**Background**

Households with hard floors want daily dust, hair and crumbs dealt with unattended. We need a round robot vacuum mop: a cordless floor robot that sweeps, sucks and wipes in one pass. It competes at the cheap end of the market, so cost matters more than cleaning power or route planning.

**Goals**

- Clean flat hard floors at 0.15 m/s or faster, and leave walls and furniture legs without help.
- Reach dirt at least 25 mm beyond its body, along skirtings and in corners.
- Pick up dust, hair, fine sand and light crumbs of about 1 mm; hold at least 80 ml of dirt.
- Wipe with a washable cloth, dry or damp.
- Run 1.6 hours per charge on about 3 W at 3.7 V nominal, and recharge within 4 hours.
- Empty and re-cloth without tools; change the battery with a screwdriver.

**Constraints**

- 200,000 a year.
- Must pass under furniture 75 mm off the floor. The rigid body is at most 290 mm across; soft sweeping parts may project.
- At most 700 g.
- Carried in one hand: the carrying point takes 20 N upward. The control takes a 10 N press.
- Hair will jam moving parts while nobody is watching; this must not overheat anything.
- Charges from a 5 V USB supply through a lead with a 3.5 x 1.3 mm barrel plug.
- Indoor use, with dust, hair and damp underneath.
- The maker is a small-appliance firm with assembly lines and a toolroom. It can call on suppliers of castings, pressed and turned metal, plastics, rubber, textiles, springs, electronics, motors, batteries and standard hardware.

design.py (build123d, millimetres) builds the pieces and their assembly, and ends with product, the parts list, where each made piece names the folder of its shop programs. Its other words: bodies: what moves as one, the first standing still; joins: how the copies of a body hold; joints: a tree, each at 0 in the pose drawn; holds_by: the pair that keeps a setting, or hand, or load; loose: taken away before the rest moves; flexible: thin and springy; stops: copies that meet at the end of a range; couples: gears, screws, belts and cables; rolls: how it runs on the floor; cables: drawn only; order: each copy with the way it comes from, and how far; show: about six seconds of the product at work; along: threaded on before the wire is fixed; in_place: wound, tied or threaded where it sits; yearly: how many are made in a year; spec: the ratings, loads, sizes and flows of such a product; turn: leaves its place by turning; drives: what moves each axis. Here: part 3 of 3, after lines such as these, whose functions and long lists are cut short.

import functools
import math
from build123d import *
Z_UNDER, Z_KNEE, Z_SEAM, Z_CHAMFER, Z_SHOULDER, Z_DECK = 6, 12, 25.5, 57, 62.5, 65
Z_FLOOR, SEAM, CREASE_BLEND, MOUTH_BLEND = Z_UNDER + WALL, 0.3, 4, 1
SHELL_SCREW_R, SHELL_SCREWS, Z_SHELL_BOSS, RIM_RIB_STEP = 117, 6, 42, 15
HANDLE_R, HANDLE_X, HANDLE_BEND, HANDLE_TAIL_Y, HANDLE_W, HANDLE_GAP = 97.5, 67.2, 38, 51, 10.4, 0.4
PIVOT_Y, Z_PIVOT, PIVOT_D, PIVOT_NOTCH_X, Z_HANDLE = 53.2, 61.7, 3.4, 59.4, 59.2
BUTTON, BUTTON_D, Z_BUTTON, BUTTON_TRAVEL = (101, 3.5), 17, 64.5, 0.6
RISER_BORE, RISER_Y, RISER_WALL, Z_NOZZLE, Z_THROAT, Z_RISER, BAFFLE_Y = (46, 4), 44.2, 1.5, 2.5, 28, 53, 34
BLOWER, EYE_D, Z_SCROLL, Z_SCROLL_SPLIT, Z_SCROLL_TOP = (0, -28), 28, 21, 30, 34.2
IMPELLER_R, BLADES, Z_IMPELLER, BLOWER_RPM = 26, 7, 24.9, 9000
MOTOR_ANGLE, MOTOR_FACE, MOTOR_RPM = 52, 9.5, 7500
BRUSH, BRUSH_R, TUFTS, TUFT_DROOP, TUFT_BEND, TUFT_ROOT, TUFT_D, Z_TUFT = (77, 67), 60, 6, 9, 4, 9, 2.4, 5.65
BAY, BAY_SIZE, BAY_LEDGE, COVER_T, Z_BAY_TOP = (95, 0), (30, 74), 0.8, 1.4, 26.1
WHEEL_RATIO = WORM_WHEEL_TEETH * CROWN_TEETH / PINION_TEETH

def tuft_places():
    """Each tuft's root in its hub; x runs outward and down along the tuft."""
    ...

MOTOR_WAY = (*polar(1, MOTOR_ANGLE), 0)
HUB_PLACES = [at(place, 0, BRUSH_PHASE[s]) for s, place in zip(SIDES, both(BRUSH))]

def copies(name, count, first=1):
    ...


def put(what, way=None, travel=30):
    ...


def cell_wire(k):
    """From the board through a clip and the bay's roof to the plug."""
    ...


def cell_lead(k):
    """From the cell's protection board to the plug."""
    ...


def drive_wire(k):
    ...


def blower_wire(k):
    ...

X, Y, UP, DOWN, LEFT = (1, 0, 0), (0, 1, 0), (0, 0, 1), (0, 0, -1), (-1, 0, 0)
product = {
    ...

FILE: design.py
    "drives": [
        # One motor turns wheels and brushes. Wheels: 40 to 1, 188 rpm, 0.2 m/s. Brushes: 60 to 1, 125 rpm.
        # The greased worm passes about 40%: 11 mN m on the main shaft. The brushes take 3; the rest gives 1.1 N at the tyres, against some 0.5 N of drag with the cloth on.
        # At a wall the tyres slip at 15 mN m, a third of the stall torque. That swings the turret at about 100 rpm, against 3 mN m in its greased swivel (8 if dry).
        {"joint": "worm", "by": ["Drive motor-1", "Drive rotor-1"], "rated": 0.0009, "peak": 0.0035, "speed": 6 * MOTOR_RPM},
        # The blower gives about 300 Pa shut off, 1.5 l/s open, and 1 l/s at 170 Pa through nozzle and filter.
        {"joint": "impeller", "by": ["Blower motor-1", "Blower rotor-1"], "rated": 0.0009, "peak": 0.003, "speed": 6 * BLOWER_RPM},
    ],
    "rolls": {"along": list(Y), "wheels": [["drive axle", *copies("Tyre", 2)], ["left wheel", "Rear wheel-1"], ["right wheel", "Rear wheel-2"]], "driven_by": "drive axle"},

    # Rails: 5 V 0.5 A from the charging socket J1 to the charger U1; 3.7 V 0.75 A (2.5 A with both motors stalled) from the cell through its plug, pads BT1 and the 3 A fuse F1.
    # Drive motor: transistor Q1, pads J3, white and black wire. Blower motor: transistor Q2, pads J4, red and white wire. All wire is 0.25 mm2.
    # The button SW1 is the stop: the controller U2 then shuts both transistors off, as it does under 3.0 V. There are no brakes, encoders or sensors.
    # Both motors return through the shunt R9. A wall draws 0.95 A and one jammed motor 1.55 A; after a second over 1.3 A, U2 shuts both off.
    # That limit holds at 3.7 V and follows the cell's voltage, down to 1.05 A at 3.0 V, where a jammed motor draws only 1.26 A.
    # The cell's thermistor acts on its own protection board. A spot of hot-melt in each wire clip relieves the wires' ends; it isn't drawn
    "cables": [route(k) for route in (cell_lead, cell_wire, drive_wire, blower_wire) for k in (0, 1)],
    "order": [
        {"group": "main shaft", "steps": [put("Main shaft-1"), put("Worm wheel-1", UP, 20)]},  # pressed with the collar on a die, as is the crown wheel
        *[{"group": f"wheel {k}", "steps": [put(f"Drive wheel-{k}"), put(f"Tyre-{k}", X, 8)]} for k in (1, 2)],
        {"group": "axle", "steps": [put("Axle-1"), put("Crown wheel-1", X, 15), put("@wheel 1", LEFT, 8), put("@wheel 2", X, 8)]},
        {"group": "drive motor", "steps": [put(["Drive motor-1", "Drive rotor-1"]), put("Worm-1", -Vector(MOTOR_WAY), 12)]},
        # The pinion is pressed with the shaft's bare top on the anvil, the pulley with an anvil pin through the pinion; the turret is closed last.
        {"group": "gearbox", "steps": [put("Gear case-1"), put("Turret-1", DOWN, 35), put("@main shaft", UP, 25), put("Pinion-1", DOWN, 20),
                                       put("@drive motor", UP, 25), put("Gear cover-1", UP, 20), put(copies("Gear cover screw", 2), UP, 15),
                                       put("Drive pulley-1", UP, 10), put("Idler pulley-1", UP, 10), put("Idler washer-1", UP, 5), put("Idler screw-1", UP, 10),
                                       put("@axle", DOWN, 25), put("Turret plate-1", DOWN, 12), put(copies("Turret screw", 2), DOWN, 10)]},
        {"group": "blower", "steps": [put("Scroll-1"), put(["Blower motor-1", "Blower rotor-1"], DOWN, 15), put(copies("Spring washer", 2), UP, 15), put(copies("Motor screw", 2), UP, 15), put("Impeller-1", UP, 15), put("Scroll cover-1", UP, 15), put("Eye seal-1", UP, 5)]},
        *[{"group": f"rear wheel {k}", "steps": [put(f"Rear wheel-{k}"), put(f"Wheel pin-{k}", X, 20)]} for k in (1, 2)],
        {"group": "board", "steps": [put("Board-1"), put(["Switch-1", "Switch plunger-1"], UP, 8), put(["Charging socket-1", "Lamp-1"], UP, 8)]},
        {"group": "top", "steps": [put("Top shell-1"), put("Handle-1", UP, 10), put("Button-1", DOWN, 60), put("@board", DOWN, 60), put(copies("Board screw", 2), DOWN, 50)]},
        {"group": "bin", "steps": [put("Bin-1"), put("Inlet seal-1", DOWN, 18), put("Filter-1", UP, 20), put("Filter frame-1", UP, 25), put("Bin cover-1", UP, 14)]},
        {"group": "cloth", "steps": [put("Cloth-1"), put("Cloth foam-1", UP, 8)]},
        *[{"group": f"brush {k + 1}", "steps": [put(f"Brush hub-{k + 1}"), *[put(name, (place * root).x_axis.direction, 12) for name, root in zip(copies("Tuft", TUFTS, k * TUFTS + 1), tuft_places())]]}
          for k, place in enumerate(HUB_PLACES)],
        put("Base-1"), put("Cover nut-1", UP, 40), put("@rear wheel 1", DOWN), put("@rear wheel 2", DOWN),
        put("Scraper-1", UP, 45), put("Clamp strip-1", UP, 40), put(copies("Strip screw", 3), UP, 40),
        put("@gearbox", UP, 50), put(copies("Case screw", 4), UP, 30), put("@blower", UP, 40), put(copies("Scroll screw", 4), UP, 25),
        put(copies("Brush pulley", 2), UP, 50), {"put": copies("Spindle clip", 2), "path": [[-9, 0, 0], [0, 0, -12]]},
        {"put": ["Left belt-1"], "in_place": "wound"}, {"put": ["Right belt-1"], "in_place": "wound"},  # stretched over their pulleys
        put("Grille-1", UP, 45), put("@top", UP, 60), put(copies("Shell screw", SHELL_SCREWS), DOWN, 50),  # the wires are soldered first, with the top lying beside the base
        {"put": ["Cell pad-1"], "path": [[0, -3, 0], [0, 0, -25]]}, put("Cell-1", DOWN), put("Cell plug-1", DOWN),
        {"put": ["Battery cover-1"], "turn": {"at": [BAY[0], BAY[1] + BAY_SIZE[1] / 2 + 1, Z_UNDER], "axis": list(X), "angle": 20}, "path": [[0, -5, -1.8], [0, 0, -15]]},
        put("Cover screw-1", DOWN, 12), put("@bin", UP, 65), put("Lid-1", UP, 20),
        put("@brush 1", DOWN, 15), put("@brush 2", DOWN, 15), put(copies("Brush screw", 2), DOWN, 12),
        put(copies("Hook pad", 2), DOWN, 8), put("@cloth", DOWN, 10),
    ],
    "show": [
        {"move": {"button": BUTTON_TRAVEL}, "seconds": 0.3},
        {"move": {"button": 0}, "light": True, "seconds": 0.3},
        {"move": {"worm": 1440 * WHEEL_RATIO, "impeller": 7200}, "seconds": 2, "steady": True},
        {"move": {"turret": 360, "impeller": 10800}, "seconds": 1, "steady": True},
        {"move": {"worm": 2160 * WHEEL_RATIO, "impeller": 14400}, "seconds": 1.2, "steady": True},
        {"move": {"handle": 90}, "seconds": 1},
        {"move": {"handle": 0}, "seconds": 0.7},
    ],
    "spec": {
        "size": [None, None, 65], "grams": 580, "volts": 3.7, "watts": 3, "run_hours": 1.6,
        "flows": [{"of": "air", "bar": 0.003, "in": [0, RISER_Y, Z_FLOOR], "out": [8, -118, Z_SCROLL_SPLIT - 2], "bore": 6}],  # nozzle, bin, filter, blower, grille
        "loads": [{"on": "Handle-1", "newtons": 20, "way": list(UP), "at": [0, HANDLE_R, Z_PIVOT]}, {"joint": "button", "newtons": 10}],
    },
}
